We supply ready-made drone airframes to firms that build survey and inspection systems. These firms hang their own camera or sensor on the aircraft and sell the result under their own name. They need a folding hexacopter that one person can carry to a site in a case, unfold by hand and fly in dry weather, 0 to 40 °C. The pilot must be able to tell the nose from the tail in the air. On the bench, the autopilot must run while the motors have no power.

Our customers' equipment fixes some interfaces:

- Payload clamps fit two 10 mm round rods, 60 mm between centres.
- The flight pack is 47 × 142 × 35 mm, 0.5 kg, 14.8 V and 5,000 mAh.
- The bench pack is 34 × 110 × 17 mm.
- The autopilot is 50 × 81.5 × 15.5 mm.
- The GPS and compass unit is 54 mm across and 14 mm high.

| Target | Value |
|---|---|
| Volume | 2,000 a year |
| Size class (motor diagonal) | 680 mm nominal, ±5 % |
| Across the turning propellers | at most 1,150 mm |
| Payload | 0.6 kg, centred 135 mm from the aircraft's centre |
| Take-off mass with payload | at most 3.5 kg |
| Full thrust | 15 N per rotor |
| Hover with payload, 30 % charge left | at least 7 min |
| Packed, propellers off, flight pack aboard | at most 900 × 400 × 160 mm |
| Ground to underside of payload rods | at least 180 mm |
| Landing | straight down, twice the weight |
| Compass above the motors' supply wiring | at least 140 mm |
| Build cost without packs | at most 600 euros |

The designer's answer:

**What the numbers ask of the frame**

I estimate 2.54 kg with both packs, so 3.14 kg with payload. Hover then takes 3.14 × 9.81 / 6 = 5.1 N per rotor, and full thrust is 15 N. A landing at twice the weight puts 31 N on each of two skids.

**Arms and propellers**

With the motors 347.5 mm from the centre, the diagonal is 695 mm and neighbouring motors are also 347.5 mm apart. A 330 mm (13 inch) propeller leaves 17.5 mm between tips. A 14 inch one, at 356 mm, would overlap its neighbour. The circle across the tips is 1,025 mm.

**Getting it into the case**

| Choice | Taken | Rejected | Why |
|---|---|---|---|
| Folding | Four arms swing flat beside two fixed ones | Arms folding down | They reach 345 mm past their pivots; the case is 160 mm high |
| Holding an arm | Snap clips, with a captive lock still to be added | Screwed locks | Loose parts to lose or forget on site |
| Top plate | The power board itself | Laminate plate plus separate board | One more plate, with its mass and cost |
| Tubes and plates | Phenolic laminate | Carbon and epoxy | Cost; see below |

The arms fold 58°, not 60°. At 60° a folded motor would lie 37 mm off the fixed arm's line, but the mounts are 44 mm wide. Two degrees less puts it 48 mm off.

Each folding arm has an open clip 51.5 mm from its pivot and a second for parking. I estimate that a clip lets go at 80 N, which is 80 × 51.5 / 304.5 = 13.5 N at the motor. That suits a hand, and its 4.1 N·m is far above the motor's 0.3 N·m reaction. There is no locking pin, so a sideways knock can fold an arm. In the air that would bring the aircraft down, so each open arm needs a captive lock, at the price of one more move per arm on site. Still to be worked out are the blow it must take, what keeps it shut in flight, and its place: receiver, bench pack and mast foot stand close to three of the four open clips.

The legs swing out 75° to level, and the GPS mast lies down across the board. Packed size is 776 × 358 × about 135 mm.

**A hub that carries thrust and current**

Two plates, 2 mm thick and 22 mm apart, sandwich the arms. At full thrust a folding arm loads its clip with 15 × 304.5 / 51.5 = 89 N. Whether the acetal jaws bear that at 40 °C and still grip, or must be thicker, is to be worked out. Each fixed arm lies in two pairs of aluminium clamps, 56 mm apart; the outer takes 15 × 309.5 / 56 = 83 N.

The upper plate is a heavy-copper FR4 board, its copper still to be sized for 120 A, six motors at their 20 A peak. Battery leads are soldered underneath, and six sockets face its central opening, 58 × 42 mm, where a finger can plug in the arms.

**Tubes at this price**

The arms are 16 × 14 mm tube, with a section modulus of 166 mm³. At the clip the stress is 15 × 253 / 166 = 23 MPa, against roughly 100 MPa for a cloth-based phenolic.

Stiffness is the price of that choice. At E = 7 GPa and I = 1,330 mm⁴ the motor rises 15 × 253² × 304.5 / (3 × 7,000 × 1,330) = 10 mm at full thrust. With about 0.18 kg at its end, the arm swings at some 14 Hz. Carbon would be several times stiffer, but costs several times more per metre, and each aircraft uses nearly 2 m of the large tube. That serves the cost target but leaves the soft arm open: flights must show that the autopilot can be tuned around 14 Hz, or the arms need carbon tube.

**What each rotor needs and gets**

The motors are direct-drive outrunners; a gearbox would add mass and wear. Ideal power at 15 N is 15^1.5 / √(2 × 1.2 × 0.0855) = 128 W. At 60 % propeller efficiency that is 214 W at the shaft.

| Item | Needed | Available |
|---|---|---|
| Torque, full thrust at 7,500 rpm | 214 / 785 = 0.27 N·m | 0.3 N·m peak |
| Torque, hover with payload | 0.27 × 5.1 / 15 = 0.09 N·m | 0.2 N·m rated |
| Current at 640 rpm/V | 0.27 / 0.0149 = 18 A | 20 A motor, 30 A controller |
| Lower bearing, thrust | 15 N + 5 N preload = 20 N | about 50 N, a quarter of its static rating |

Four screws carry torque from the rotor cap to the propeller adapter, so the shaft only locates and takes thrust. A wave washer preloads the two bearings.

Hover with payload draws about 6 × 25.6 W / 0.42 = 365 W, or 25 A. Using 3.5 Ah gives 8.4 minutes.

**Legs that fold but still stand**

The legs splay 15°, so each skid stands 53 mm outboard of its pivot. A straight landing turns the leg with 31 × 0.053 = 1.6 N·m. The leg's wider clip lets go at an estimated 120 N, 38.5 mm from the pivot: 4.6 N·m. If the skid also drags with friction 0.6, the moment reaches 1.6 + 0.6 × 31 × 0.208 = 5.5 N·m and the leg snaps out. That spares the bracket but can drop the aircraft on its side. The propellers may still be turning then, so each open leg needs a captive lock too, and bracket and cheeks have to be worked out for the 5.5 N·m that they must then carry.

**A payload off centre**

The payload rods are 300 mm long, in soft grommets at ±75 mm. They can be pushed through to carry the payload at the nose. The grommets' squeeze will vary between lots, and a rod that creeps out drops the payload, so each rod has a clamp ring outside either hanger, 16 mm across against the hanger's 14 mm eye. Its M2.5 screw pulls about 400 N; if a quarter of that reaches the rod, friction of 0.2 holds 2 × 0.2 × 100 = 40 N, against the payload's 18 N at 3 g. The rings must be loosened to push the rods through, then tightened again with fresh threadlocker. The flight pack slides 39 mm away from the payload and still lies under both straps. That cancels 0.5 × 39 of the payload's 0.6 × 135 kg·mm. The rest moves the centre of gravity 20 mm, and the four rotors on the folding arms trim it with about 0.5 N each.

**Pieces, materials and processes**

At 2,000 aircraft a year moulds pay, most of all where one shape serves several places. One root block serves four arms and two legs, and one skid joint half mates with its own copy.

| Pieces | Material | Process and what it asks |
|---|---|---|
| Power board | FR4 | Etched, routed; corners of 1.3 mm radius |
| Lower plate, motor plates, cheeks, tray | Phenolic laminate | Routed from sheet; flat parts only |
| Arms, legs, skids, rods, mast | Phenolic laminate | Sawn tube, drilled where a bolt or peg enters it |
| Root blocks, motor mounts, leg brackets, skid joints | PA6-GF30 | Injection moulded; draft |
| Tray eyes | PA6 | Injection moulded |
| Clips | Acetal | Injection moulded; it must flex |
| Clamps, hangers, clamp rings | Aluminium 6061-T6 | Cut from plate, drilled, tapped |
| Motor base, cap, adapter, mast fittings | Aluminium 6061-T6 | Turned or milled |
| Shafts; flux rings | Stainless 420; mild steel | Turned; shafts hardened and ground |
| Propellers | Beech | Routed, varnished |
| Buffers, lead guides | EPDM | Rubber moulded |
| Pivot bushes | Brass C360 | Turned from bar |
| Pads between packs, electronics and frame | Foam | Die cut |

Stators, magnets, bearings, controllers, plugs, electronics and fasteners are bought.

**Leads across the folds**

Each arm's supply and signal leads run inside its tube. On a folding arm they cross close to the fold's axis, so folding hardly changes their length. A rubber guide leads them past the bolt at the tube's end.

The autopilot has its own bench pack and fuse. The flight supply has no fuse, because one blown fuse would stop six motors; each controller limits its own current. A short ahead of the controllers stays unguarded, so a fuse in each arm's branch has to be weighed before release.

**Assembly and service**

Hangers, leg brackets, clips and lower clamps go on the lower plate first. The fixed arms are clamped, then each folding arm is snapped in and pinned from below. The board closes the hub, the arms are plugged in, and legs, tray, rods, clamp rings and electronics follow. Propellers go on last, and again at each site, with a 10 mm spanner; how often their lock nuts may be reused is still to be set.

Changing a folding arm means taking off the autopilot first, because it covers the arms' plugs and their upper pivot screws. That is the cost of so compact a hub.

**Check against the brief**

| Target | Verdict |
|---|---|
| 2,000 a year | Processes chosen for it |
| 680 class | Met: 695 mm, +2 % where ±5 % is allowed |
| Across propellers | Met: 1,025 of 1,150 mm |
| Payload 0.6 kg at 135 mm | To be tested, above all the grip of grommets and clamp rings; at 3 g the rods see only 18 × 60 / (2 × 58) = 9 MPa |
| Take-off mass | Met on the estimate: 3.14 of 3.5 kg, which leaves 0.36 kg for the locks |
| 15 N per rotor | To be tested, and for seconds only: six rotors draw at least 6 × 214 / 14.8 = 87 A through a battery plug rated at 60 A, 180 A peak; if the propeller's efficiency is below 54 %, the motor must be stronger |
| Hover 7 min | To be tested, also with the pack at 0 °C; 8.4 min expected from a warm one |
| Packed size | Met: 776 × 358 × about 135 mm, within 900 × 400 × 160 |
| Height under rods | Met: 205 mm, at least 180 asked |
| Landing at twice the weight | To be tested; 1.6 against 4.6 N·m |
| Compass distance | Met: 161 mm above the board, 140 needed |
| Unfolding by hand; 0 to 40 °C | Missed until open arms and legs have their locks; clips and locks are then to be tested together |
| Nose visible | Two red motor mounts mark it; flights must show from how far they can be told, and whether lamps are needed |
| Bench work without motor power | Met: separate pack |
| Interfaces | Met as drawn: 10 mm rods at 60 mm centres; both packs, autopilot and GPS unit are placed at the brief's sizes |
| 600 euros | Not costed; parts and labour, locks included, must be priced before release. Laminate, shared mouldings and the board as top plate serve it |

The weak spots are the soft arms, the unpinned folds and landings with side drift.

The model that follows doesn't have the locks for arms and legs. Both hold up its release.

design.py (build123d, millimetres) builds the pieces and their assembly, and ends with product, the parts list, where each made piece names the folder of its shop programs. Its other words: bodies: what moves as one, the first standing still; joins: how the copies of a body hold; joints: a tree, each at 0 in the pose drawn; stops: copies that meet at the end of a range; cables: drawn only; order: each copy with the way it comes from, and how far; show: about six seconds of the product at work; limbs: a latch, tab or flap that bends as part of its piece; carries: the load of its use; yearly: how many are made in a year; spec: the ratings, loads, sizes and flows of such a product; drives: what moves each axis; tools: tool points with their payload; balances: it walks, flies, swims or balances. Part 1 of 3:

FILE: design.py
"""Folding hexacopter of the 680 class: six direct-drive rotors, four folding arms, two folding legs and a folding GPS mast."""
from functools import cache
from math import cos, radians, sin, tan

from build123d import *


# ---- Common sizes
mould_draft = 0.6
route_r = 1.3  # least corner of a routed plate
m25_clear, m3_clear, insert_hole = 2.7, 3.2, 3.5
tube_d, tube_bore = 16, 14
rod_d, rod_bore = 10, 8
peg_d = 2.5  # clocks a clamp on its tube
pinch, nip = 0.5, 0.2  # gaps that a clamp's screws draw up, in metal and in plastic
press = 0.02
dowel_d, dowel_len = 2.5, 5  # clocks a fixed tube
sleeve_d, sleeve_bore, sleeve_len = tube_bore + 0.2, 10, 4  # keeps the leads off a fixed tube's edge
guide_len, guide_fork, guide_way, guide_z, guide_slit = 19, 3, (5.6, 2.8), 3.9, 1.2  # leads them past a folding tube's cross bolt
BASE = (Align.CENTER, Align.CENTER, Align.MIN)
HANG = (Align.CENTER, Align.CENTER, Align.MAX)

# ---- Hub
arm_z, hub_gap, plate_t = 235, 22, 2
lower_top, board_z = arm_z - hub_gap / 2, arm_z + hub_gap / 2
lower_z, deck_z = lower_top - plate_t, board_z + plate_t
hub_quarter = [(99.5, 24), (95.5, 26.5), (73.5, 61), (76, 68.5), (73, 75.5), (25, 102.5), (18, 98.5), (15, 94.5)]
end_window_half = [(8, 75.5), (10, 77.5), (16, 77.5), (20, 71), (12, 58), (6.5, 58), (5, 56.5)]
side_window = [(54, 20.5), (70, 20.5), (72.5, 24), (72, 30), (68, 32), (60, 46), (60, 49.5), (57, 54), (50.5, 54), (42.5, 39), (44, 33), (48, 25.5), (51, 24)]
side_slot_x, side_slot_quarter = 57, [(12, 2.5), (7, 2.5), (5, 4.5)]
well_quarter = [(29, 12), (20, 21)]  # central opening of the power board, where the arms are plugged in
spare_holes = [(0, 83.5), (0, -83.5)]
vent_x, vent_quarter = 24, [(7, 6), (3, 12)]  # three openings of the lower plate
motor_radius = 347.5
fold_angles = {60: -1, 120: 1, 240: -1, 300: 1}  # bearing of each folding arm, and the way it folds
pivot_radius, fold = 43, 58
clip_open, clip_parked = 51.5, 61  # from the pivot
clamp_x, clamp_y = (38, 94), 11.5
clamp_w, clamp_t, clamp_ear, clamp_ear_t, pinch_y = 29, 4.76, 20.5, 4.5, 17.5
blind_thread, blind_drill = 5, 6.5  # M2.5
bush_bore, bush_d, bush_len, bush_hole = 2.6, 3.95, 2.25, 4.1
bracket_screw_x = 76.5
access_d = 3.2

# ---- Clip and root block
clip_screws = (9, 18)
clip_back, clip_w, clip_jaw_w, clip_wall, clip_boss = 21.5, 10, 12, 1.6, 4.2
# Ramp, throat, lead-in and back of a jaw. The lips press 0.2 into a tube, draw it home against the back and hold it with 80 N, wet or dry: 13 N at a motor
clip_lip = [(0, 8.1), (-1.1, 8.1), (-3.4, 7), (-3.9, 7), (-7.5, 8.1), (-7.5, 8.8), (-3.4, 8.8), (-1.1, 9.7)]
clip_heel = [(2.5, 10.3), (5, 10.3), (6, 11)]
leg_clip_lip = [(0, 8.1), (-1.4, 8.1), (-4.6, 6.3), (-5.1, 6.3), (-9.5, 8.1), (-9.5, 9), (-4.6, 8.1), (-1.4, 9.7)]
leg_clip_w, leg_clip_jaw_w, leg_clip_tip_r = 14, 15, 6.5
clip_pegs, clip_peg, clip_peg_hole = [(3, 13.5), (-3, 13.5)], (1.9, 1.5), 2.1  # locate a clip until its screws are in
root_from, root_seat, root_to, root_bolt = 8, 10, 30, 24
root_quarter = [(11.5, 0), (11.4, 5), (5.5, 10.9)]
root_h, lug_z, lug_r = 10.9, 6.5, 4.5
root_slit, root_bolt_seat, root_bore = 1.5, 10.4, tube_d + 0.2

# ---- Motor mount, about the motor's axis at the height of the tube's
tube_end, mount_peg = -37.5, -50
collar_x, collar_len, collar_r = -71.5, 4, 11.2
clamp_rows = [(0, [(-70.5, 9), (-68, 11), (-35.5, 11), (-29.5, 4)]), (5.5, [(-70.3, 8.8), (-67.8, 10.8), (-35.7, 10.8), (-29.8, 3.9)]), (10.5, [(-67, 2.8), (-63, 6.4), (-38.5, 6.4), (-34.5, 2.6)])]
shell_r, facet_r, dimple_x = 3, 0.6, -38
ear_r, ear_y, ear_x = 4.2, 12.7, (-62.5, -37)
nose_screw = (21.5, 16.3)
rim_top, rim_depth, web_t, bay_r = 2.5, 7, 2, 1.1
frame_half = [(-38, 12), (-33, 17), (-25.5, 20.7), (-24, 22), (12, 22), (13.5, 21), (28, 20.2)]
frame_room_half = [(-34, 12), (-31.5, 15.2), (-23.5, 19.7), (11.5, 19.7), (13, 18.8), (26.5, 18.1)]
nose_rows = [(-rim_depth, [(27, 19), (30.3, 18), (39, 9.3)]), (-2.5, [(27, 20.1), (30.9, 19.3), (40.3, 9.9)]), (0, [(27, 20.3), (31, 19.5), (40.5, 10)]), (rim_top, [(27.05, 20.1), (30.9, 19.3), (40.3, 9.9)]), (6.5, [(27.2, 14), (29.5, 13.5), (34.5, 8)])]
nose_room_rows = [(-rim_depth, [(29, 16.4), (37.3, 8.4)]), (1.8, [(29.2, 16), (37.1, 8.2)]), (4.4, [(29.4, 12), (33.6, 7.2)])]
motor_plate_t = 1.5
motor_plate_half = [(-29.1, 4.2), (-34, 9.9), (-38.2, 9.9), (-39.8, 11.6), (-39.8, 13.9), (-38, 15.6), (-33.5, 16), (-24, 20.4), (11, 20.4), (26.8, 19.4)]
lead_slot = (-23.9, -5, 7.4, 15)  # middle, length along and across the arm
foot_holes = [(9.5, 0), (0, 12.5), (-9.5, 0), (0, -12.5)]  # motor foot, 19 x 25 pattern
esc_size, esc_x, esc_ties = (43, 25, 8), 4.5, (-6.3, 6.3)
phase_plug, phase_plug_y, phase_pitch = (11.5, 4), -5.5, 3.5  # width and length of an MR30 plug, its place and its poles
tie_w, tie_t = 2.5, 0.8

# ---- Motor, from the top of its plate
motor_z = rim_top + motor_plate_t
bell_d, ring_bore, ring_z = 42, 39, (6.5, 19)  # 1.5 of iron behind magnets of 1.5
base_d, base_t, shoulder_d, boss_d, boss_top = 41, 3.5, 14, 12, 17
base_window = [(9.5, -2.2), (16.5, -6.2), (17.8, 0), (16.5, 6.2), (9.5, 2.2)]
exit_angle, exit_w, exit_h = 135, 9, 2.2  # channel under the rim, which keeps the phase leads from the bell
bearing_d, bearing_w, base_bore = 9, 4, 7.6  # bearing 684
stator_d, stator_z, stator_h, slots, poles, air_gap = 35, 8, 8, 12, 14, 0.5
shaft_d, shaft_z, groove_d, groove_z = 4, (-2.2, 25.5), 3.2, (-1.15, -0.5)  # groove for DIN 6799 3.2
journal_d = shaft_d - 0.01  # h6: slides in both bearings, so that the wave washer preloads them
cap_bore = shaft_d - 0.03  # H7: this press fit holds the bell on its shaft against the thrust, also when the motor is hot
cap_spigot_z, cap_under, cap_rim, cap_top, cap_room_d, cap_flat_d = 14.5, 19.5, 21, 23.5, 37.2, 21
magnet_arc, magnet_top, comb_gap = 0.8 * 360 / poles, stator_z + stator_h, 7.3  # each magnet stands in a gap of the cap's spigot
cap_window = [(8.8, -2.8), (17, -5.2), (18.4, 0), (17, 5.2), (8.8, 2.8)]
cap_lens = [(13.8, -2), (17.1, -7.8), (18.5, 0), (17.1, 7.8), (13.8, 2)]
notch_w, notch_deep = 2.6, 0.6
adapter_pcd, adapter_t, adapter_lobe, adapter_seat, stud_d, stud_len = 15, 5, 3.4, 2, 6, 21
pilot_d, pilot_deep, pilot_drill, pilot_drill_deep = shaft_d + 0.02, 2.5, 3.8, 3.1  # centres the adapter on the shaft
serration_w, serration_deep, serration_r, serration_angles = 1.6, 0.3, 6.2, (32, 58)  # the seat bites into the propeller's hub
inner_ring_d, lead_in = 5.6, 0.3
wave_gap, wave_h = 0.7, 0.9  # the wave washer takes up 0.3 either way between the shaft's collar and the upper bearing
shaft_collar_z = boss_top + wave_gap  # the cap is pressed down to this collar
bond = 0.04  # play of a bonded seat

# ---- Propeller, 13 x 4 inch: radius, trailing and leading edge across, their heights, land of the trailing edge, crown
prop_balance = 0.4  # g mm: each is balanced on a mandrel by sanding its heavy blade, and each bell, with its adapter, as closely with putty
prop_hub_d, prop_hub_t, prop_bore = 23, 11, stud_d + 0.02  # reamed, to centre on the stud; fitted for flight
prop_washer = (6.1, 14, 1.6)  # its nut is tightened 1 N m beyond its own drag: 830 N, under 7 MPa on the wood
blade_rows = [(6, 8.5, -8.5, 0.5, 0.5, 8.8, 1), (15, 8.5, -9.5, 0.5, 1.2, 7, 2.2), (26, 8.3, -10.5, 0.5, 3.6, 3.2, 4), (40, 11.5, -13, 0.5, 6.4, 1.1, 4.1),
              (55, 17, -15.5, 0.5, 8.2, 0.6, 3.4), (68, 18.5, -17.3, 0.5, 8.5, 0.5, 3.1), (85, 17, -19, 1.3, 8.2, 0.5, 2.9), (105, 14.5, -19, 2.3, 7.5, 0.5, 2.6),
              (125, 11, -16, 3.3, 6.8, 0.5, 2.2), (145, 7.5, -11, 4.1, 6.2, 0.5, 1.7), (157, 5.6, -6, 4.6, 5.8, 0.5, 1.3), (165, 4.5, -1.5, 4.8, 5.4, 0.5, 0.9)]
# Poles of the chin, the nose and the back: shares of the chord from the leading edge, of the land and of the crown
aerofoil = [[(0.14, 0, 0), (0, 0, 0), (0, 0.5, 0.2)], [(0, 0.5, 0.2), (0, 0.85, 0.6), (0.12, 1, 1), (0.32, 1, 1)], [(0.32, 1, 1), (0.55, 1, 1), (0.8, 1, 0.5), (1, 1, 0)]]

# ---- Legs
skid_x, skid_len, splay, leg_len = 150, 294, 15, 206
buffer_d, buffer_len, buffer_end = 18, 20, 3
skid_z = buffer_d / 2
leg_x, leg_z = skid_x - leg_len * sin(radians(splay)), skid_z + leg_len * cos(radians(splay))
leg_clip_at = 38.5  # from the pivot
tee_peg = 16
tee_half_len, tee_seat, tee_top, tee_ear, tee_ear_t, tee_boss = 16, 7, 28, (14.5, 24), 4, 8.3
bracket_x, bracket_w, bracket_t = (72, 100), 30, 4
# The saddle that catches the folded leg, from the side (Z from the lower plate), and its neck
saddle_side = [(105.5, 1.5), (119, 1.5), (119, -12), (118, -23.5), (110.5, -23.5), (105.5, -8)]
saddle_w, saddle_r, saddle_edge, saddle_from = 28, 4, 3.5, 103.5
neck_side, neck_w = [(98, -0.5), (100, -0.5), (102.5, 1.2), (109, 1.2), (109, -2.9), (103, -2.9), (100, -3.8), (98, -3.8)], 18
jaw_half, jaw_root_r = [(11.05, -5.6), (10.45, -6.3), (10.45, -7), (11.5, -9.5), (11.5, -16)], 1.5  # barb and lead-in, across and above the folded socket
jaw_spread = 1.6  # degrees that the socket bends the jaws aside; 4 N at the skid frees it
cheek_bolts, strut_x, strut_t = [(76, 211), (80, 192)], (74.5, 90.3), 2.6
cheek_points = [(71, 216.2), (101, 216.2), (104, 212), (107.5, 163), (86, 158), (71, 190)]

# ---- Rails and tray
rail_x, rail_drop, rail_y, rail_len = 30, 12, -92, 300
rail_z = lower_z - rail_drop
grommet_bore, grommet_seat, grommet_mouth = 9.5, 14.3, 0.5  # soft grommet 3/8 x 9/16 x 3/16 inch: squeezed between rail and hanger, it holds the rail, which a hand still slides once the clamp rings are loosened
payload_y = 135  # on the free ends of the rails, with the flight pack slid forward in its straps; for a payload at the nose the rails are pushed through
hanger_y, hanger_w, hanger_t, hanger_eye, hanger_screw = 75, 20, 4.76, 14, 7
rail_ring_y, rail_ring_d, rail_ring_ear, rail_ring_screw = 82, 16, 12.5, 9.3  # clamped on the rail outside either hanger, and wider than its eye: the rail can't creep out
eye_y, eye_w, eye_drop, eye_wall, eye_bore = 65.5, 10, 10.5, 1.8, rod_d + 0.3  # the hangers' grommets stop the tray's eyes endwise
tray_t, strap_y, strap_w, strap_t = 1.5, 24, 16, 1.2
tray_quarter = [(35, 8), (33, 11), (33, 52), (36, 56), (36, 68), (33, 71.5)]
flight_pack = (47, 142, 35)
pad_size = (26, 10, 3)

# ---- Equipment on the board
pilot_quarter = [(23.5, 8), (25, 16), (25, 36), (21, 40.75)]
pilot_h, pilot_seam, pilot_wall, pilot_board_z = 15.5, 6, 1.2, 4
socket_ways = {"Wide": 6, "Five-way": 5, "Small": 4, "Three-way": 3, "Two-way": 2}  # DF13, 1.25 pitch
socket_w, socket_t = {size: 1.25 * (ways - 1) + 2.9 for size, ways in socket_ways.items()}, 3.6
power_port, gps_port, radio_port, compass_port, sensor_port, button_port, buzzer_port = (-13, -35.5), (14, -5.5), (-14, -5.5), (15, -28.5), (14, -35.5), (7, 12), (0, 2.5)
pilot_ports = {"Wide": [power_port, gps_port, radio_port, (-14, 2.5), (14, 2.5), (-14, -28.5)], "Five-way": [sensor_port], "Small": [compass_port, (-15, -13.5), (15, -13.5)],
               "Three-way": [button_port, (-5, 12), (0, -13)], "Two-way": [buzzer_port]}
pilot_screw, status_x, status_y, status_pitch = (21.5, 34), 18, 16, 3.5
lamp_y, servo_pitch, servo_z = -20.7, 2.54, 8
mast_at, mast_d, mast_len, mast_tie_z = (53, -65), 4, 130, 78
mast_socket, cup_d, cup_h = 10, 28, 14
tent_w, tent_top, tent_h, tent_land, tent_r, tent_lean, tent_screw = 29, 14, 13, 1.5, 2, 30, 7  # the foot: a skirt at 45 degrees, then four steep faces
post_d, post_h, post_slot, hinge_pin_len = 10.9, 8, 4.1, 10  # the fork on top of it, inside the lock nut
mast_thread, mast_pitch, shank_top, shank_thread = 8, 1.25, 20, 15  # M8, from the hinge pin
tongue_t, tongue_top, hinge_play = 4, 6.5, 0.05
lock_d, lock_h, lock_knurl, lock_nose_d, lock_nose_r, lock_turns = 14, 22, 10, 10, 37, 11
skirt_bore, skirt_deep = post_d + 0.2, 11
gps_d, gps_h, gps_lamp_y = 54, 14, -17
bench_pack, bench_pack_at, bench_pack_turn, pack_tie_y = (34, 110, 17), (-75, 34), 3.5, 10
receiver_size, receiver_at, receiver_turn, receiver_pin_y = (48, 21, 9), (67, 64), -40, 7
buzzer_at, button_at, module_at, radio_at = (56, 35), (36, 26), (-37, 27), (124, -4)
small_fuse, small_fuse_at = (5, 14, 9), (-28, 81)
module_size, radio_size, xt60_size = (18, 25, 8), (30, 19, 5), (16, 16, 8)
radio_turn, jack_at, jack_len, jack_flats = 12, (6, 5), 5, 8  # the radio lies askew on its arm; an SMA jack stands at one corner
aerial_d, aerial_knuckle, whip_d, whip_len, whip_roll = 11, 29, (8, 6), 70, 20  # the whip hangs from the aerial's knuckle, behind the arm
sensor_y, relief_w, relief_slot = 86, module_size[0], (1.7, 3.5)  # a tie holds the flight sensor, and with it the battery leads, on the lower plate

# ---- XT30 and MR30 plugs; each arm's XT30PW socket lies under the power board, with its face at the edge of the well
plug_t, plug_nose, plug_wall, xt30_w, xt30_len, xt30_pitch = 5.2, 6, 0.55, 9.9, 11, 5
xt30_body, xt30_pins = 4, [(xt30_pitch / 2, 8, 1.9), (5.5, 3, 1)]  # power and retaining pins: to each side, behind the face, hole
socket_pitch, socket_y = 14.4, well_quarter[-1][1]


# ---- Sketches
def both_sides(half):
    """An outline that is symmetric about X, from its half above that axis."""
    return half + [(x, -y) for x, y in half[::-1] if y]


def four_sides(quarter):
    """An outline that is symmetric about X and Y, from its first quarter."""
    return both_sides(quarter + [(-x, y) for x, y in quarter[::-1] if x])


def outline(points, plane=Plane.XY, r=0):
    """A sketch through the points, drawn anticlockwise, with corners of radius r."""
    area = sum(a[0] * b[1] - b[0] * a[1] for a, b in zip(points, points[1:] + points[:1]))
    with BuildSketch(plane) as sketch:
        with BuildLine():
            Polyline(*(points if area > 0 else points[::-1]), close=True)
        make_face()
        if r:
            fillet(sketch.vertices(), r)
    return sketch.sketch


def drafted(sketch, half, plane=Plane.XY, edge_r=0):
    """A sketch drawn out to both sides of a parting plane, with draft each way, and its two faces rounded off by edge_r."""
    with BuildPart() as part:
        extrude(sketch, half, dir=(0, 0, 1))
        draft(part.faces().sort_by(Axis.Z)[1:-1], Plane.XY, mould_draft)
        if edge_r:
            fillet(part.faces().sort_by(Axis.Z)[-1].edges(), edge_r)
        mirror(about=Plane.XY)
    return plane.location * part.part


def level(z):
    return Plane.XY.offset(z)


def corners(x, y):
    return [(x, y), (-x, y), (-x, -y), (x, -y)]


def flipped(points, sx, sy):
    return [(sx * x, sy * y) for x, y in points]


def turned(points, angle):
    c, s = cos(radians(angle)), sin(radians(angle))
    return [(x * c - y * s, x * s + y * c) for x, y in points]


def pivot_place(bearing, folded=False):
    return Rot(0, 0, bearing) * Pos(pivot_radius, 0, arm_z) * Rot(0, 0, fold * fold_angles[bearing] * folded)


def clip_place(bearing, parked):
    """A clip's back lies on the side toward which the arm enters it, and its pegs point down."""
    way = fold_angles[bearing] * (1 if parked else -1)
    return pivot_place(bearing, parked) * Pos(clip_parked if parked else clip_open, 0, 0) * Rot(0, 0, 90 - 90 * way)


def plan(place):
    return (round(place.position.X, 2), round(place.position.Y, 2))


pivot_holes = [plan(pivot_place(b)) for b in fold_angles]
clip_holes = [plan(clip_place(b, parked) * Pos(0, y, 0)) for b in fold_angles for parked in (False, True) for y in clip_screws]
peg_holes = [plan(clip_place(b, parked) * Pos(*p)) for b in fold_angles for parked in (False, True) for p in clip_pegs]
arm_sockets = {n: Rot(0, 0, 0 if n < 4 else 180) * Pos(socket_pitch * (0, 1, -1)[(n - 1) % 3], socket_y, board_z - plug_t / 2) for n in range(1, 7)}
pin_holes = [([plan(place * Pos(s * x, y)) for place in arm_sockets.values() for s in (1, -1)], d) for x, y, d in xt30_pins]
clamp_holes = [p for x in clamp_x for p in corners(x, clamp_y)]
under_holes = corners(bracket_screw_x, clamp_y) + [p for s in (-1, 1) for p in corners(rail_x + s * hanger_screw, hanger_y)]
tent_holes = [(mast_at[0] + s * tent_screw, mast_at[1]) for s in (1, -1)]
hub_windows = [flipped(end_window_half + flipped(end_window_half[::-1], -1, 1), 1, s) for s in (1, -1)]
hub_windows += [flipped(side_window, sx, sy) for sx, sy in corners(1, 1)]
hub_windows += [[(s * side_slot_x + x, y) for x, y in four_sides(side_slot_quarter)] for s in (1, -1)]


# ---- Hub
def hub_plate(openings, holes):
    with BuildPart() as plate:
        extrude(outline(four_sides(hub_quarter), r=route_r), plate_t, dir=(0, 0, 1))
        for window in hub_windows + openings:
            extrude(outline(window, r=route_r), plate_t, both=True, mode=Mode.SUBTRACT)
        for points, d in ((clip_holes + clamp_holes, m25_clear), (pivot_holes, bush_hole), *holes):
            with Locations(*points):
                Hole(d / 2)
    return plate.part


@cache
def make_power_board():
    return hub_plate([four_sides(well_quarter)], [(under_holes, access_d), (spare_holes + tent_holes, m25_clear), *pin_holes])


@cache
def make_lower_plate():
    vents = [[(x + k * vent_x, y) for x, y in four_sides(vent_quarter)] for k in (-1, 0, 1)]
    tie_slots = [[(x + s * (relief_w / 2 + relief_slot[0]), y + sensor_y) for x, y in corners(*relief_slot)] for s in (1, -1)]
    return hub_plate(vents + tie_slots, [(under_holes, m25_clear), (peg_holes, clip_peg_hole)])


def tapped_pair(edge, x):
    """Two blind M2.5 holes in the edge of a plate at Y = edge."""
    with BuildPart(mode=Mode.PRIVATE) as holes:
        with Locations(Plane.XZ.offset(-edge)), Locations((x, 0), (-x, 0)):
            Cylinder(1.25, blind_thread, align=BASE)
            Cylinder(1.025, blind_drill - 0.3, align=BASE)
    return holes.part


def half_clamp(hole_d):
    """The tube's axis is Z; the face at Y = 11 lies on a hub plate."""
    with BuildPart() as clamp:
        side = [(clamp_ear, pinch / 2), (clamp_ear, pinch / 2 + clamp_ear_t), (clamp_w / 2, pinch / 2 + clamp_ear_t), (clamp_w / 2, hub_gap / 2)]
        extrude(outline(side + flipped(side[::-1], -1, 1), r=0.6), clamp_t / 2, both=True)
        Hole(tube_d / 2)
        with Locations(Plane.XZ), Locations((pinch_y, 0), (-pinch_y, 0)):
            Hole(hole_d / 2)
        add(tapped_pair(hub_gap / 2, clamp_y), mode=Mode.SUBTRACT)
    return clamp.part


@cache
def make_upper_clamp():
    return half_clamp(m25_clear)


@cache
def make_lower_clamp():
    with BuildPart() as clamp:
        add(half_clamp(2.5))  # M2.5
        with Locations(Plane.XZ):
            Hole((dowel_d - press) / 2)
    return clamp.part


def snap_clip(lip, back_w, jaw_w, tip_r=0):
    """The tube's axis is X; the jaws open toward -Y."""
    top, ring, tip = hub_gap / 2, tube_d / 2 + clip_wall, min(y for y, _ in lip)
    jaw = lip + clip_heel + [(clip_back - 0.5, top), (clip_back, top - 0.5), (clip_back, top - clip_wall), (8, top - clip_wall), (ring * cos(radians(40)), ring * sin(radians(40)))]
    with BuildPart() as clip:
        with BuildSketch(mode=Mode.PRIVATE) as profile:
            with BuildLine():
                lower_jaw = flipped(jaw, 1, -1)
                Polyline(*lower_jaw)
                ThreePointArc(lower_jaw[-1], (ring, 0), jaw[-1])
                Polyline(*jaw[::-1])
                ThreePointArc(jaw[0], (tube_d / 2, 0), lower_jaw[0])
            make_face()
        add(drafted(profile.sketch, jaw_w / 2, Plane.YZ))
        flank = [(jaw_w / 2 + 0.2, tip), (jaw_w / 2 + 0.2, -3), (back_w / 2, 5), (back_w / 2, clip_back + 1)]
        with BuildSketch() as flanks:
            add(outline(flank + flipped(flank[::-1], -1, 1)))
            if tip_r:
                fillet(flanks.vertices().group_by(Axis.Y)[0], tip_r)
        extrude(amount=hub_gap, both=True, mode=Mode.INTERSECT)
        for s in (1, -1):
            with Locations(*[(0, y, s * (top - clip_boss / 2 - 0.25)) for y in clip_screws]):
                Cylinder(3, clip_boss - 0.5)
            with Locations(*[(0, y, s * top) for y in clip_screws]):
                Cylinder(insert_hole / 2, 2 * clip_boss + 0.6, mode=Mode.SUBTRACT)
        with Locations(*[(x, y, 0.5 - top) for x, y in clip_pegs]):
            Cone(clip_peg[0] / 2 - 0.2, clip_peg[0] / 2, clip_peg[1] + 0.5, align=HANG)
    return clip.part


@cache
def make_clip():
    return snap_clip(clip_lip, clip_w, clip_jaw_w)


@cache
def make_leg_clip():
    return snap_clip(leg_clip_lip, leg_clip_w, leg_clip_jaw_w, leg_clip_tip_r)


@cache
def make_root_block():
    """The pivot's axis is Z, the tube's X."""
    with BuildPart() as block:
        side = root_quarter[:0:-1] + both_sides(root_quarter[:1]) + flipped(root_quarter[1:], 1, -1)
        extrude(outline(side + flipped(side, -1, -1), Plane.YZ.offset(root_from)), root_to - root_from, dir=(1, 0, 0))
        for s in (1, -1):
            with BuildSketch(Plane((0, 0, s * (lug_z - 1)), (1, 0, 0), (0, 0, s))):
                with BuildLine():
                    flank = turned([(0, lug_r), (root_from + 1.5, lug_r)], 4)
                    Polyline(*both_sides(flank)[::-1])
                    ThreePointArc(flank[0], (-lug_r, 0), flipped(flank, 1, -1)[0])
                make_face()
            extrude(amount=root_h - lug_z + 1, taper=1)
        gap = both_sides([(-lug_r - 1, lug_z + 0.2), (root_from, lug_z)])
        extrude(outline(gap, Plane.XZ), tube_d, both=True, mode=Mode.SUBTRACT)
        bore = [(root_from, 0), (root_from, 6.3), (root_seat, 6.3), (root_seat, root_bore / 2), (root_to - 0.5, root_bore / 2), (root_to, root_bore / 2 + 0.5), (root_to, 0)]
        revolve(outline(bore), Axis.X, mode=Mode.SUBTRACT)
        for s in (1, -1):
            slit = [(root_seat, root_slit / 2), (root_to + 1, root_slit / 2)]
            extrude(outline(both_sides(slit), level(s * 7)), 5, dir=(0, 0, s), taper=-1, mode=Mode.SUBTRACT)
            for y, z in ((7.2, 8.2), (9.4, 6)):  # grip flutes
                for t in (1, -1):
                    flute = [(17, t * (y - 0.55)), (28, t * (y - 0.55)), (28, t * (y + 0.55)), (17, t * (y + 0.55))]
                    extrude(outline(flute, level(s * z)), 3, dir=(0, 0, s), mode=Mode.SUBTRACT)
        Hole(insert_hole / 2)
        with Locations(Plane.XZ), Locations((root_bolt, 0)):
            Hole(m25_clear / 2)
        with BuildSketch(Plane.XZ.offset(-root_bolt_seat)), Locations((root_bolt, 0)):
            Circle(2.7)
        extrude(amount=-2, mode=Mode.SUBTRACT)
        with BuildSketch(Plane.XZ.offset(root_bolt_seat)), Locations((root_bolt, 0)):
            RegularPolygon(2.6, 6, major_radius=False)
        extrude(amount=2, mode=Mode.SUBTRACT)
    return block.part


@cache
def make_lead_guide():
    """Along X from the tube's end. Its fork straddles the cross bolt; the leads are pressed through the slits into a way below and a way above it."""
    r, bolt_x = sleeve_d / 2, root_bolt - root_seat
    with BuildPart() as guide:
        revolve(outline([(0, 0), (0, r), (guide_len - 2, r), (guide_len, r - 0.5), (guide_len, 0)]), Axis.X)
        with BuildSketch(Plane.YZ):
            with Locations((0, guide_z), (0, -guide_z)):
                SlotOverall(*guide_way)
            with Locations((0, r), (0, -r)):
                Rectangle(guide_slit, 2 * (r - guide_z))
        extrude(amount=guide_len, mode=Mode.SUBTRACT)
        with BuildSketch(Plane.XZ), Locations((guide_len, 0)):
            SlotCenterToCenter(2 * (guide_len - bolt_x + 1), guide_fork)
        extrude(amount=r, both=True, mode=Mode.SUBTRACT)
    return guide.part


# ---- Tubes, along X from 0
def tube(d, bore, length, cross_holes=(), upright_holes=()):
    with BuildPart() as part:
        with BuildSketch(Plane.YZ):
            Circle(d / 2)
            Circle(bore / 2, mode=Mode.SUBTRACT)
        extrude(amount=length)
        for x in cross_holes:
            with Locations(Plane.XZ), Locations((x, 0)):
                Hole(m25_clear / 2)
        for x in upright_holes:
            with Locations((x, 0)):
                Hole(m25_clear / 2)
    return part.part


folding_tube_len = motor_radius + tube_end - pivot_radius - root_seat
fixed_tube_from = clamp_x[0] - 6
fixed_tube_len = motor_radius + tube_end - fixed_tube_from
leg_tube_len = leg_len - root_seat - tee_seat
tubes = {  # outside, bore, length, holes across, holes upright
    "folding_tube": (tube_d, tube_bore, folding_tube_len, [root_bolt - root_seat], [folding_tube_len + mount_peg - tube_end]),
    "fixed_tube": (tube_d, tube_bore, fixed_tube_len, [], [clamp_x[0] - fixed_tube_from, fixed_tube_len + mount_peg - tube_end]),
    "leg_tube": (tube_d, tube_bore, leg_tube_len, [root_bolt - root_seat, leg_tube_len + tee_seat - tee_peg], []),
    "skid": (rod_d, rod_bore, skid_len, [skid_len / 2], []),
    "rail": (rod_d, rod_bore, rail_len, [], []),
    "mast": (mast_d, mast_d / 2, mast_len, [], []),
}


@cache
def make_folding_tube():
    return tube(*tubes["folding_tube"])


@cache
def make_fixed_tube():
    return tube(*tubes["fixed_tube"])


@cache
def make_leg_tube():
    return tube(*tubes["leg_tube"])


@cache
def make_skid():
    return tube(*tubes["skid"])


@cache
def make_rail():
    return tube(*tubes["rail"])


@cache
def make_mast():
    return tube(*tubes["mast"])


# ---- Motor mount
ear_places = [(x, s * ear_y) for x in ear_x for s in (1, -1)]
nose_places = both_sides([nose_screw])
tube_seat = [(collar_x - 1, 0), (collar_x - 1, tube_d / 2), (tube_end - 0.1, tube_d / 2), (tube_end + 0.1, 6)]


def clamp_shell(way):
    """The faceted half that holds the tube, with its collar: above the tube's axis (1) or below (-1)."""
    with BuildPart() as shell:
        loft([outline(both_sides(half), level(way * z), shell_r) for z, half in clamp_rows], ruled=True)
        fillet(shell.faces().sort_by(Axis.Z)[-1 if way > 0 else 0].edges(), facet_r)
        collar = [(collar_x, 0), (collar_x, 7), (collar_x + 0.3, collar_r - 0.6), (collar_x + 1, collar_r), (collar_x + collar_len - 0.7, collar_r), (collar_x + collar_len, 7), (collar_x + collar_len, 0)]
        revolve(outline(collar), Axis.X)
        split(bisect_by=Plane.XY, keep=Keep.TOP if way > 0 else Keep.BOTTOM)
    return shell.part


def nose_shell():
    with BuildPart() as nose:
        loft([outline(both_sides(half), level(z)) for z, half in nose_rows], ruled=True)
        fillet(nose.faces().sort_by(Axis.Z)[-1].edges().sort_by(Axis.X)[1:], facet_r)
    return nose.part


def controller_bay():
    with BuildPart() as bay:
        extrude(outline(both_sides(frame_room_half), level(-rim_depth)), rim_depth - web_t, dir=(0, 0, 1), taper=1)
        fillet(bay.faces().sort_by(Axis.Z)[-1].edges(), bay_r)
    return bay.part


@cache
def make_mount_cap():
    with BuildPart() as cap:
        add(clamp_shell(1))
        with BuildSketch(), Locations(*ear_places):
            Circle(ear_r)
        extrude(amount=rim_top, taper=1)
        split(bisect_by=level(nip))
        with BuildSketch(level(rim_top)):
            with Locations(*ear_places[:2]):
                Circle(2.7)
            with Locations(*ear_places[2:]):
                Circle(3.4)
        extrude(amount=10, taper=-1, mode=Mode.SUBTRACT)
        revolve(outline(tube_seat + [(-35, 5.6), (-32.5, 3), (-32.5, 0)]), Axis.X, mode=Mode.SUBTRACT)
        with Locations((mount_peg, 0, tube_bore / 2)):
            Cylinder(peg_d / 2, 1.5, align=BASE)
        with Locations((dimple_x, 0, clamp_rows[-1][0])):
            Cylinder(1, 0.3, align=HANG, mode=Mode.SUBTRACT)
        with Locations(*ear_places):
            Hole(m25_clear / 2)
    return cap.part


@cache
def make_mount_body():
    with BuildPart() as body:
        frame = outline(both_sides(frame_half))
        extrude(frame, rim_depth, dir=(0, 0, -1), taper=2)
        rim = [(-31.5, 17.7)] + frame_half[2:] + [(28, 13), (18, 13), (16.5, 18.3), (-23.5, 18.3), (-31.5, 15)]
        for s in (1, -1):
            extrude(outline(flipped(rim, 1, s)), rim_top, dir=(0, 0, 1))
        add(controller_bay(), mode=Mode.SUBTRACT)
        add(nose_shell())
        loft([outline(both_sides(half), level(z)) for z, half in nose_room_rows], ruled=True, mode=Mode.SUBTRACT)
        add(clamp_shell(-1))
        with BuildSketch():
            with Locations(*ear_places):
                Circle(ear_r)
            with Locations(*nose_places):
                Circle(3.3)
        extrude(amount=-4.5, taper=1)
        revolve(outline(tube_seat + [(-28, 6.2), (-28, 0)]), Axis.X, mode=Mode.SUBTRACT)
        with Locations((mount_peg, 0, -tube_bore / 2)):
            Cylinder(peg_d / 2, 1.5, align=HANG)
        for window in ([(-28.5, 13.5), (-17.5, 13.5)], [(-3, 8), (3, 8)], [(10, 8), (20, 8)]):  # lead way and vents
            extrude(outline(both_sides(window), r=1), rim_depth, dir=(0, 0, -1), mode=Mode.SUBTRACT)
        with Locations(*[(x, s * (esc_size[1] / 2 + 0.7), 0) for x in esc_ties for s in (1, -1)]):
            Box(tie_w + 1, 1.6, 2 * web_t + 1, mode=Mode.SUBTRACT)
        with Locations(*ear_places, *nose_places):
            Hole(insert_hole / 2)
    return body.part


@cache
def make_motor_plate():
    with BuildPart() as plate:
        extrude(outline(both_sides(motor_plate_half), r=route_r), motor_plate_t, dir=(0, 0, 1))
        with BuildSketch():
            Circle(5)
            with Locations(lead_slot[:2]):
                RectangleRounded(*lead_slot[2:], 2)
        extrude(amount=motor_plate_t, mode=Mode.SUBTRACT)
        with Locations(*foot_holes):
            Hole(m3_clear / 2)
        with Locations(*ear_places[2:], *nose_places):
            Hole(m25_clear / 2)
    return plate.part


# ---- Motor
base_outside = [(base_d / 2 - 1.5, 0), (base_d / 2, 1.5), (base_d / 2, base_t), (shoulder_d / 2, base_t), (shoulder_d / 2, stator_z), (boss_d / 2, stator_z), (boss_d / 2, boss_top - 0.4), (boss_d / 2 - 0.4, boss_top)]
seat_d = bearing_d - press / 2  # N7
base_seat = [(seat_d / 2 + 0.3, 0), (seat_d / 2, 0.3), (seat_d / 2, bearing_w), (base_bore / 2, bearing_w)]
cap_outside = [(ring_bore / 2 - lead_in, cap_spigot_z), ((ring_bore - bond) / 2, cap_spigot_z + 0.5), ((ring_bore - bond) / 2, ring_z[1]), (bell_d / 2, ring_z[1]), (bell_d / 2, cap_rim - 0.4), (bell_d / 2 - 0.4, cap_rim), (18, cap_rim), (cap_flat_d / 2, cap_top)]
adapter_holes = turned([(adapter_pcd / 2, 0)], 0) + turned([(adapter_pcd / 2, 0)], 90) + turned([(adapter_pcd / 2, 0)], 180) + turned([(adapter_pcd / 2, 0)], 270)
exit_from = base_window[1][0] - 1.5
notch_angles = [90 * k + s * 23 for k in range(4) for s in (1, -1)]


@cache
def make_motor_base():
    with BuildPart() as base:
        revolve(outline(base_outside + [(r, boss_top - z) for r, z in base_seat] + base_seat[::-1], Plane.XZ), Axis.Z)
        for k in range(4):
            extrude(outline(turned(base_window, 45 + 90 * k), r=route_r), base_t, dir=(0, 0, 1), mode=Mode.SUBTRACT)
        extrude(outline(turned(both_sides([(exit_from, exit_w / 2), (base_d, exit_w / 2)]), exit_angle)), exit_h, dir=(0, 0, 1), mode=Mode.SUBTRACT)
        with Locations(*foot_holes):
            Cylinder(1.5, base_t, align=BASE, mode=Mode.SUBTRACT)  # M3
    return base.part


@cache
def make_rotor_cap():
    bore = cap_bore / 2
    with BuildPart() as cap:
        revolve(outline(cap_outside + [(bore, cap_top), (bore, cap_under + lead_in), (bore + lead_in, cap_under), (cap_room_d / 2, cap_under), (cap_room_d / 2, cap_spigot_z)], Plane.XZ), Axis.Z)
        with BuildSketch(level(magnet_top)), PolarLocations(ring_bore / 2, poles):
            Rectangle(6, comb_gap)
        extrude(amount=cap_spigot_z - magnet_top, mode=Mode.SUBTRACT)
        for k in range(4):
            for window in (turned(cap_window, 45 + 90 * k), turned(cap_lens, 90 * k)):
                extrude(outline(window, level(cap_under), r=route_r), cap_top, dir=(0, 0, 1), mode=Mode.SUBTRACT)
        for angle in notch_angles:
            with BuildSketch(level(cap_rim - notch_deep)), Locations(Rot(0, 0, angle) * Pos(bell_d / 2 + 0.5, 0)):
                SlotOverall(6, notch_w)
            extrude(amount=2, mode=Mode.SUBTRACT)
        with Locations(*adapter_holes):
            Hole(1.25)  # M2.5
    return cap.part


@cache
def make_flux_ring():
    inner, outer = ring_bore / 2, bell_d / 2
    with BuildPart() as ring:
        revolve(outline([(inner, ring_z[0]), (outer, ring_z[0]), (outer, ring_z[1]), (inner, ring_z[1])], Plane.XZ), Axis.Z)
        chamfer(ring.edges().filter_by(GeomType.CIRCLE).group_by(SortBy.RADIUS)[0], lead_in)
    return ring.part


@cache
def make_shaft():
    r, j, g, collar, (low, high) = shaft_d / 2, journal_d / 2, groove_d / 2, inner_ring_d / 2, shaft_z
    journal = [(0, low), (j - lead_in, low), (j, low + lead_in), (j, groove_z[0]), (g, groove_z[0]), (g, groove_z[1]), (j, groove_z[1]), (j, shaft_collar_z)]
    with BuildPart() as shaft:
        revolve(outline(journal + [(collar, shaft_collar_z), (collar, cap_under), (r, cap_under), (r, high - lead_in), (r - lead_in, high), (0, high)], Plane.XZ), Axis.Z)
    return shaft.part


@cache
def make_pivot_bush():
    with BuildPart() as bush:
        Cylinder(bush_d / 2, bush_len, align=BASE)
        chamfer(bush.edges().group_by(Axis.Z)[-1], 0.15)
        Hole(bush_bore / 2)
    return bush.part


stud_profile = [(stud_d / 2, adapter_t), (stud_d / 2, adapter_t + stud_len - 0.6), (stud_d / 2 - 0.6, adapter_t + stud_len)]


@cache
def make_adapter():
    with BuildPart() as adapter:
        with BuildSketch():
            side = adapter_pcd * sin(radians(45)) + 2 * adapter_lobe
            RectangleRounded(side, side, adapter_lobe, rotation=45)
        extrude(amount=adapter_t)
        revolve(outline([(0, adapter_t), *stud_profile, (0, adapter_t + stud_len)], Plane.XZ), Axis.Z)  # M6 at its end
        Cylinder(pilot_d / 2, pilot_deep, align=BASE, mode=Mode.SUBTRACT)
        Cylinder(pilot_drill / 2, pilot_drill_deep, align=BASE, mode=Mode.SUBTRACT)
        with BuildSketch(level(adapter_t)):
            for angle in serration_angles:
                with PolarLocations(serration_r + 3, 4, angle):
                    SlotCenterToCenter(6, serration_w)
        extrude(amount=-serration_deep, mode=Mode.SUBTRACT)
        with Locations(level(adapter_t)), Locations(*adapter_holes):
            CounterBoreHole(m25_clear / 2, 2.5, adapter_t - adapter_seat)
    return adapter.part


def blade_section(row, hand):
    r, trail, lead, trail_z, lead_z, land, crown = row
    at = lambda u, v, w: (hand * (lead + (trail - lead) * u), lead_z + (trail_z - lead_z) * u + land * v + crown * w)
    with BuildSketch(Plane.YZ.offset(r)) as section:
        with BuildLine():
            for curve in aerofoil:
                Bezier(*[at(*pole) for pole in curve])
            Polyline(at(1, 1, 0), at(1, 0, 0), at(*aerofoil[0][0]))
        make_face()
    return section.sketch


def blade(hand):
    with BuildPart() as part:
        loft([blade_section(row, hand) for row in blade_rows])
    return part.part


def propeller(hand):
    with BuildPart() as prop:
        Cylinder(prop_hub_d / 2, prop_hub_t, align=BASE, rotation=(0, 0, 90))
        with PolarLocations(0, 2):
            add(blade(hand))
        Hole(prop_bore / 2)
    return prop.part


@cache
def make_clockwise_propeller():
    return propeller(1)


@cache
def make_anticlockwise_propeller():
    return propeller(-1)


# ---- Legs
leg_frame = Pos(leg_x, 0, leg_z) * Rot(90, 0, 0) * Rot(0, 0, splay - 90)  # X down the leg, Y outboard, Z along the pivot
cheek_clip_holes = [(p.X, p.Z) for p in ((leg_frame * Pos(leg_clip_at, -y, 0)).position for y in clip_screws)]
cheek_peg_holes = [(p.X, p.Z) for p in ((leg_frame * Pos(leg_clip_at + u, -v, 0)).position for u, v in clip_pegs)]
bracket_inserts, bracket_holes = both_sides([(bracket_screw_x, clamp_y)]), both_sides([(clamp_x[1], clamp_y)])
leg_stop_z = leg_z + root_quarter[0][0]


def jaw_room(length):
    """The room between the saddle's jaws, which widens outward; the folded socket stops against its roof."""
    side = [(jaw_half[0][0], leg_stop_z - lower_z)] + [(y, leg_z - lower_z + z) for y, z in jaw_half]
    plane = Plane.YZ.offset(saddle_from)
    with BuildPart() as room:
        with BuildSketch(plane) as section:
            add(outline(side + flipped(side[::-1], -1, 1)))
            fillet(section.vertices().group_by(Axis.Y)[-1], jaw_root_r)
        extrude(amount=length)
        draft(room.faces().sort_by(Axis.X)[1:-1], plane, -mould_draft)
    return room.part


@cache
def make_leg_bracket():
    """Stands where it does on the right-hand side, with Z measured from the lower plate."""
    bolts = [(x, z - lower_z) for x, z in cheek_bolts]
    with BuildPart() as bracket:
        bar = [(bracket_x[0], 1), (bracket_x[0], -bracket_t - 0.12), (bracket_x[1], -bracket_t - 0.12), (bracket_x[1], 1)]
        add(drafted(outline(bar), bracket_w / 2, Plane.XZ))
        apex, half = bolts[1], strut_t / 2
        for x in strut_x:  # two struts carry the leg's moment to the screws
            add(drafted(outline([(x - half, -2), (apex[0] - half, apex[1]), (apex[0] + half, apex[1]), (x + half, -2)]), hub_gap / 2 - 0.5, Plane.XZ))
        for bolt in bolts:
            with BuildSketch(mode=Mode.PRIVATE) as boss, Locations(bolt):
                Circle(3.4)
            add(drafted(boss.sketch, hub_gap / 2, Plane.XZ))
        split(bisect_by=Plane.XY, keep=Keep.BOTTOM)
        add(drafted(outline(neck_side), neck_w / 2, Plane.XZ))
        add(drafted(outline(saddle_side, r=saddle_r), saddle_w / 2, Plane.XZ, saddle_edge))
        add(jaw_room(saddle_w), mode=Mode.SUBTRACT)
        for points, d in ((bracket_inserts, insert_hole), (bracket_holes, m25_clear)):
            with Locations(*points):
                Cylinder(d / 2, bracket_t + 0.5, align=HANG, mode=Mode.SUBTRACT)
        with Locations(*[Pos(x, 0, z) * Rot(turn, 0, 0) for x, z in bolts for turn in (90, -90)]):
            Cone(m25_clear / 2, m25_clear / 2 + 0.13, hub_gap / 2 + 1, align=BASE, mode=Mode.SUBTRACT)
    return bracket.part


@cache
def make_cheek():
    """Flat, with the leg's pivot at the origin."""
    about = lambda points: [(x - leg_x, z - leg_z) for x, z in points]
    with BuildPart() as cheek:
        extrude(outline(about(cheek_points), r=3), plate_t, dir=(0, 0, 1))
        Hole(bush_hole / 2)
        with Locations(*about(cheek_bolts + cheek_clip_holes)):
            Hole(m25_clear / 2)
        with Locations(*about(cheek_peg_holes)):
            Hole(clip_peg_hole / 2)
    return cheek.part


tee_sleeve = [(tee_half_len, 4), (tee_half_len - 0.3, 7.7), (tee_half_len - 2.7, 7.7), (tee_half_len - 3, 7)]
tee_socket = [(0, -5), (4.5, -5), (7.9, 0), (10.2, 7), (10.2, tee_top - 8), (11.5, tee_top - 7.5), (11.5, tee_top - 0.4), (7, tee_top), (0, tee_top)]
tee_bore = [(0, 0), (5.8, 0), (6.5, tee_seat - 0.1), (tube_d / 2, tee_seat), (tube_d / 2, tee_top + 1), (0, tee_top + 1)]


@cache
def make_tee_half():
    """The skid's axis is X, the leg's Y."""
    with BuildPart() as tee:
        revolve(outline([(tee_half_len, 0), *tee_sleeve, *flipped(tee_sleeve[::-1], -1, 1), (-tee_half_len, 0)]), Axis.X)
        revolve(outline(tee_socket), Axis.Y)
        with BuildSketch(), Locations((0, tee_ear[1])):
            SlotCenterToCenter(2 * tee_ear[0], 6.8)
        extrude(amount=tee_ear_t + nip / 2, taper=1)
        Cone(3.8, 3.5, tee_boss, align=BASE)
        split(bisect_by=level(nip / 2))
        with Locations((0, 0, tee_boss)):
            Cylinder(3.5, 3, align=BASE, mode=Mode.SUBTRACT)
        Cylinder(rod_d / 2, 3 * tee_half_len, rotation=(0, 90, 0), mode=Mode.SUBTRACT)
        revolve(outline(tee_bore), Axis.Y, mode=Mode.SUBTRACT)
        with Locations((0, tee_peg, tube_bore / 2)):
            Cylinder(peg_d / 2, 1.5, align=BASE)
        with Locations((0, 0), tee_ear):
            Hole(m25_clear / 2)
        with Locations((-tee_ear[0], tee_ear[1])):
            Hole(insert_hole / 2)
    return tee.part


@cache
def make_buffer():
    """Closed at Z = 0."""
    r, grip = buffer_d / 2, rod_d / 2 - 0.2
    side = [(0, 0), (6, 0), (7.5, 1.5), (7.5, 4), (7, 4.5), (7, 7), (r, 8), (r, 12), (7, 13), (7, 15.5), (7.5, 16), (7.5, buffer_len - 1), (6.5, buffer_len)]
    with BuildPart() as buffer:
        revolve(outline(side + [(grip + 0.6, buffer_len), (grip, buffer_len - 1), (grip, buffer_end), (0, buffer_end)], Plane.XZ), Axis.Z)
    return buffer.part


# ---- Rails and tray
@cache
def make_hanger():
    """The rail's axis is Z; the edge at Y = 12 lies on the lower plate."""
    with BuildPart() as hanger:
        with BuildSketch():
            Circle(hanger_w / 2)
            Rectangle(hanger_w, rail_drop, align=(Align.CENTER, Align.MIN))
            Circle(hanger_eye / 2, mode=Mode.SUBTRACT)
        extrude(amount=hanger_t / 2, both=True)
        add(tapped_pair(rail_drop, hanger_screw), mode=Mode.SUBTRACT)
    return hanger.part


@cache
def make_rail_ring():
    """The rail's axis is Z; a screw along Y, with its head on the +Y side, draws up the slit."""
    with BuildPart() as ring:
        with BuildSketch():
            Circle(rail_ring_d / 2)
            Rectangle(rail_ring_ear, pinch + 2 * clamp_ear_t, align=(Align.MIN, Align.CENTER))
            Circle(rod_d / 2 + 0.01, mode=Mode.SUBTRACT)
            Rectangle(2 * rail_ring_ear, pinch, align=(Align.MIN, Align.CENTER), mode=Mode.SUBTRACT)
        extrude(amount=hanger_t / 2, both=True)
        with Locations(Plane.XZ), Locations((rail_ring_screw, 0)):
            Hole(1.25)  # M2.5
            Cylinder(m25_clear / 2, rail_ring_ear, align=HANG, mode=Mode.SUBTRACT)
    return ring.part


@cache
def make_tray_eye():
    """The rail's axis is Z; the boss stands on the tray at Y = -10.5."""
    with BuildPart() as eye:
        side = [(eye_bore / 2, 0), (eye_bore / 2 + 0.05, eye_w / 2 - 0.5), (eye_bore / 2 + 0.5, eye_w / 2), (eye_bore / 2 + eye_wall - 0.1, eye_w / 2), (eye_bore / 2 + eye_wall, 0)]
        revolve(outline(side + flipped(side[-2:0:-1], 1, -1), Plane.XZ), Axis.Z)
        with Locations(Plane.XZ.offset(eye_drop)):
            Cylinder(3.2, eye_drop - eye_bore / 2 - 0.5, align=HANG)
            Cylinder(insert_hole / 2, 4, align=HANG, mode=Mode.SUBTRACT)
    return eye.part


@cache
def make_tray():
    with BuildPart() as tray:
        extrude(outline(four_sides(tray_quarter), r=2), tray_t, dir=(0, 0, 1))
        with BuildSketch():
            with Locations(*corners(flight_pack[0] / 2 + 1, strap_y)):
                SlotOverall(strap_w + 4, 3.4, rotation=90)
            with Locations((0, 0), (0, 41), (0, -41)):
                SlotOverall(32, 10)
        extrude(amount=tray_t, mode=Mode.SUBTRACT)
        with Locations(*corners(rail_x, eye_y)):
            Hole(m25_clear / 2)
    return tray.part


@cache
def make_foam_pad():
    with BuildPart() as pad:
        with BuildSketch():
            RectangleRounded(*pad_size[:2], 1)
        extrude(amount=pad_size[2])
    return pad.part


# ---- GPS mast
mast_cup_side = [(3.5, 0), (4, 0.5), (4, cup_h - 5), (7, cup_h - 2), (cup_d / 2, cup_h - 2), (cup_d / 2, cup_h)]
mast_bore = mast_d + 0.1
mast_pivot_z = tent_h + mast_thread / 2 + hinge_play
tent_slope = tan(radians(tent_lean))
knee_z = ((tent_w - tent_top) / 2 + tent_land - tent_h * tent_slope) / (1 - tent_slope)
tent_side = [(tent_w / 2 + 1, tent_land - 1), (tent_w / 2 + tent_land - knee_z, knee_z), (tent_top / 2, tent_h)]

lock_side = [(lock_d / 2 - lead_in, 0), (lock_d / 2, lead_in), (lock_d / 2, lock_knurl), (lock_nose_d / 2, lock_h)]


@cache
def make_mast_foot():
    """A tent with a fork on top; the hinge pin lies along Y."""
    with BuildPart() as foot:
        with BuildSketch():
            RectangleRounded(tent_w, tent_w, tent_r)
        extrude(amount=tent_h)
        for plane in (Plane.XZ, Plane.YZ):
            for s in (1, -1):
                extrude(outline(flipped(tent_side + [(tent_w, tent_h)], s, 1), plane), tent_w, both=True, mode=Mode.SUBTRACT)
        with Locations((0, 0, tent_h)):
            Cylinder(post_d / 2, post_h, align=BASE)
        chamfer(foot.edges().group_by(Axis.Z)[-1], 0.5)
        with Locations((0, 0, tent_h)):
            Box(tent_top, post_slot, post_h, align=BASE, mode=Mode.SUBTRACT)
        with Locations(Plane.XZ), Locations((0, mast_pivot_z)):
            Hole((dowel_d - press) / 2)
        with Locations(Rot(-90, 0, 0)):
            add(tapped_pair(0, tent_screw), mode=Mode.SUBTRACT)
    return foot.part


@cache
def make_mast_hinge():
    """The pin's axis is Y. The tongue's square heel stands the mast upright; its round toe lets it fold toward -X."""
    r = mast_thread / 2
    with BuildPart() as hinge:
        with Locations((0, 0, -r)):
            Cylinder(r, r + shank_top, align=BASE)  # M8 above the tongue
        chamfer(hinge.edges().group_by(Axis.Z)[-1], 0.8)
        with Locations(*[(0, s * (tongue_t + r) / 2, tongue_top) for s in (1, -1)]):
            Box(mast_thread, r, tongue_top + r, align=HANG, mode=Mode.SUBTRACT)
        with BuildSketch(Plane.XZ):
            Rectangle(r + 1, r + 1, align=Align.MAX)
            Circle(r, mode=Mode.SUBTRACT)
        extrude(amount=r, both=True, mode=Mode.SUBTRACT)
        with Locations(Plane.XZ):
            Hole((dowel_d + 0.03) / 2)
        with Locations((0, 0, shank_top)):
            Cylinder(mast_bore / 2, mast_socket, align=HANG, mode=Mode.SUBTRACT)
    return hinge.part


@cache
def make_mast_lock_nut():
    """Knurled. Screwed down over the fork onto the foot, it holds the mast upright."""
    bore = [(mast_thread / 2, lock_h), (mast_thread / 2, skirt_deep), (skirt_bore / 2, skirt_deep), (skirt_bore / 2, lead_in), (skirt_bore / 2 + lead_in, 0)]  # M8 above the skirt
    with BuildPart() as nut:
        with BuildSketch(Plane.XZ):
            with BuildLine():
                Polyline(lock_side[-1], *bore, *lock_side[:-1])
                RadiusArc(*lock_side[-2:], -lock_nose_r)
            make_face()
        revolve(axis=Axis.Z)
    return nut.part


@cache
def make_mast_cup():
    with BuildPart() as cup:
        revolve(outline([(0, 0), *mast_cup_side, (0, cup_h)], Plane.XZ), Axis.Z)
        Cylinder(mast_bore / 2, mast_socket, align=BASE, mode=Mode.SUBTRACT)
    return cup.part


# ---- Bought parts
@cache
def make_screw(kind, d, length):
    with BuildPart() as screw:
        if kind == "button":
            r, h = {2.5: (2.35, 1.4), 3: (2.85, 1.65)}[d]
            head = [(d / 2, 0), (r, 0), (r, 0.15 * h), (0.91 * r, 0.4 * h), (0.45 * r, h)]
        else:
            h, head = d, [(d / 2, 0), (0.9 * d, 0), (0.9 * d, 0.9 * d), (0.82 * d, d)]
        revolve(outline([(0, -length), (0.38 * d, -length), (d / 2, 0.12 * d - length), *head, (0, h)], Plane.XZ), Axis.Z)
        with BuildSketch(level(h)):
            RegularPolygon(0.75 if (kind, d) == ("button", 2.5) else 1, 6, major_radius=False)
        extrude(amount=-0.4 * d, mode=Mode.SUBTRACT)
    return screw.part


@cache
def make_lock_nut(d):
    flats, hex_h, h = {2.5: (5, 2, 2.75), 6: (10, 5.2, 7)}[d]
    with BuildPart() as nut:
        with BuildSketch():
            RegularPolygon(flats / 2, 6, major_radius=False)
        extrude(amount=hex_h)
        with Locations((0, 0, hex_h)):
            Cone(0.47 * flats, 0.4 * flats, h - hex_h, align=BASE)
        Hole(d / 2)
    return nut.part


@cache
def make_ring(bore, d, length, align=BASE):
    """Washers, sleeves and inserts."""
    with BuildPart() as ring:
        Cylinder(d / 2, length, align=align)
        Hole(bore / 2)
    return ring.part


@cache
def make_dowel(length):
    with BuildPart() as dowel:
        Cylinder(dowel_d / 2, length, align=BASE)
        chamfer(dowel.edges().filter_by(GeomType.CIRCLE), 0.25)
    return dowel.part


@cache
def make_outer_ring():
    r = bearing_d / 2
    with BuildPart() as ring:
        revolve(outline([(2.85, 0.3), (3.8, 0.3), (3.8, 0), (r, 0), (r, bearing_w), (3.8, bearing_w), (3.8, bearing_w - 0.3), (2.85, bearing_w - 0.3)], Plane.XZ), Axis.Z)
    return ring.part


@cache
def make_circlip():
    with BuildPart() as clip:
        with BuildSketch():
            Circle(3.5)
            Circle(groove_d / 2, mode=Mode.SUBTRACT)
            Polygon((0, -1.35), (4, -1.6), (4, 1.6), (0, 1.35), align=None, mode=Mode.SUBTRACT)
        extrude(amount=0.6)
    return clip.part


@cache
def make_stator_core():
    r = stator_d / 2
    with BuildPart() as core:
        with BuildSketch():
            Circle(r)
            Circle(r - 1.2, mode=Mode.SUBTRACT)
            with PolarLocations(r, slots, 180 / slots):
                Rectangle(4, 1.8, mode=Mode.SUBTRACT)
            with PolarLocations(12.5, slots):
                Rectangle(8.6, 2.4)
            Circle(8.8)
            Circle(boss_d / 2 + 0.02, mode=Mode.SUBTRACT)
        extrude(amount=stator_h)
    return core.part


@cache
def make_winding():
    with BuildPart() as coil:
        for x, width, rise in ((9.2, 4.4, 1.4), (15.6, 7, 2.4)):
            with BuildSketch(Plane.YZ.offset(x)), Locations((0, stator_h / 2)):
                RectangleRounded(width, stator_h + 2 * rise, width / 2 - 0.6)
        loft()
        with Locations((12.5, 0, stator_h / 2)):
            Box(8, 2.4, stator_h, mode=Mode.SUBTRACT)
    with BuildPart() as winding:
        with PolarLocations(0, slots):
            add(coil.part)
        with Locations((0, 0, -1.9)):
            add(make_ring(19, 22, 1.2))  # the links between the coils
    return winding.part


@cache
def make_lead_sleeve():
    """Gathers the three phases, and clocks the stator in a window of the base."""
    with BuildPart() as sleeve:
        extrude(outline(both_sides([(10, 2.2), (13, 3.9), (15.5, 3.9)]), level(0.1)), base_t, dir=(0, 0, 1))
        extrude(outline(both_sides([(10, 2.2), (12, 3.3)]), level(base_t)), stator_z - 1.9 - base_t, dir=(0, 0, 1))
    return sleeve.part


@cache
def make_magnet():
    inner, outer = stator_d / 2 + air_gap, ring_bore / 2 - 0.03
    with BuildPart() as magnet:
        revolve(outline([(inner, 0), (outer, 0), (outer, stator_h), (inner, stator_h)], Plane.XZ), Axis.Z, magnet_arc)
    return magnet.part
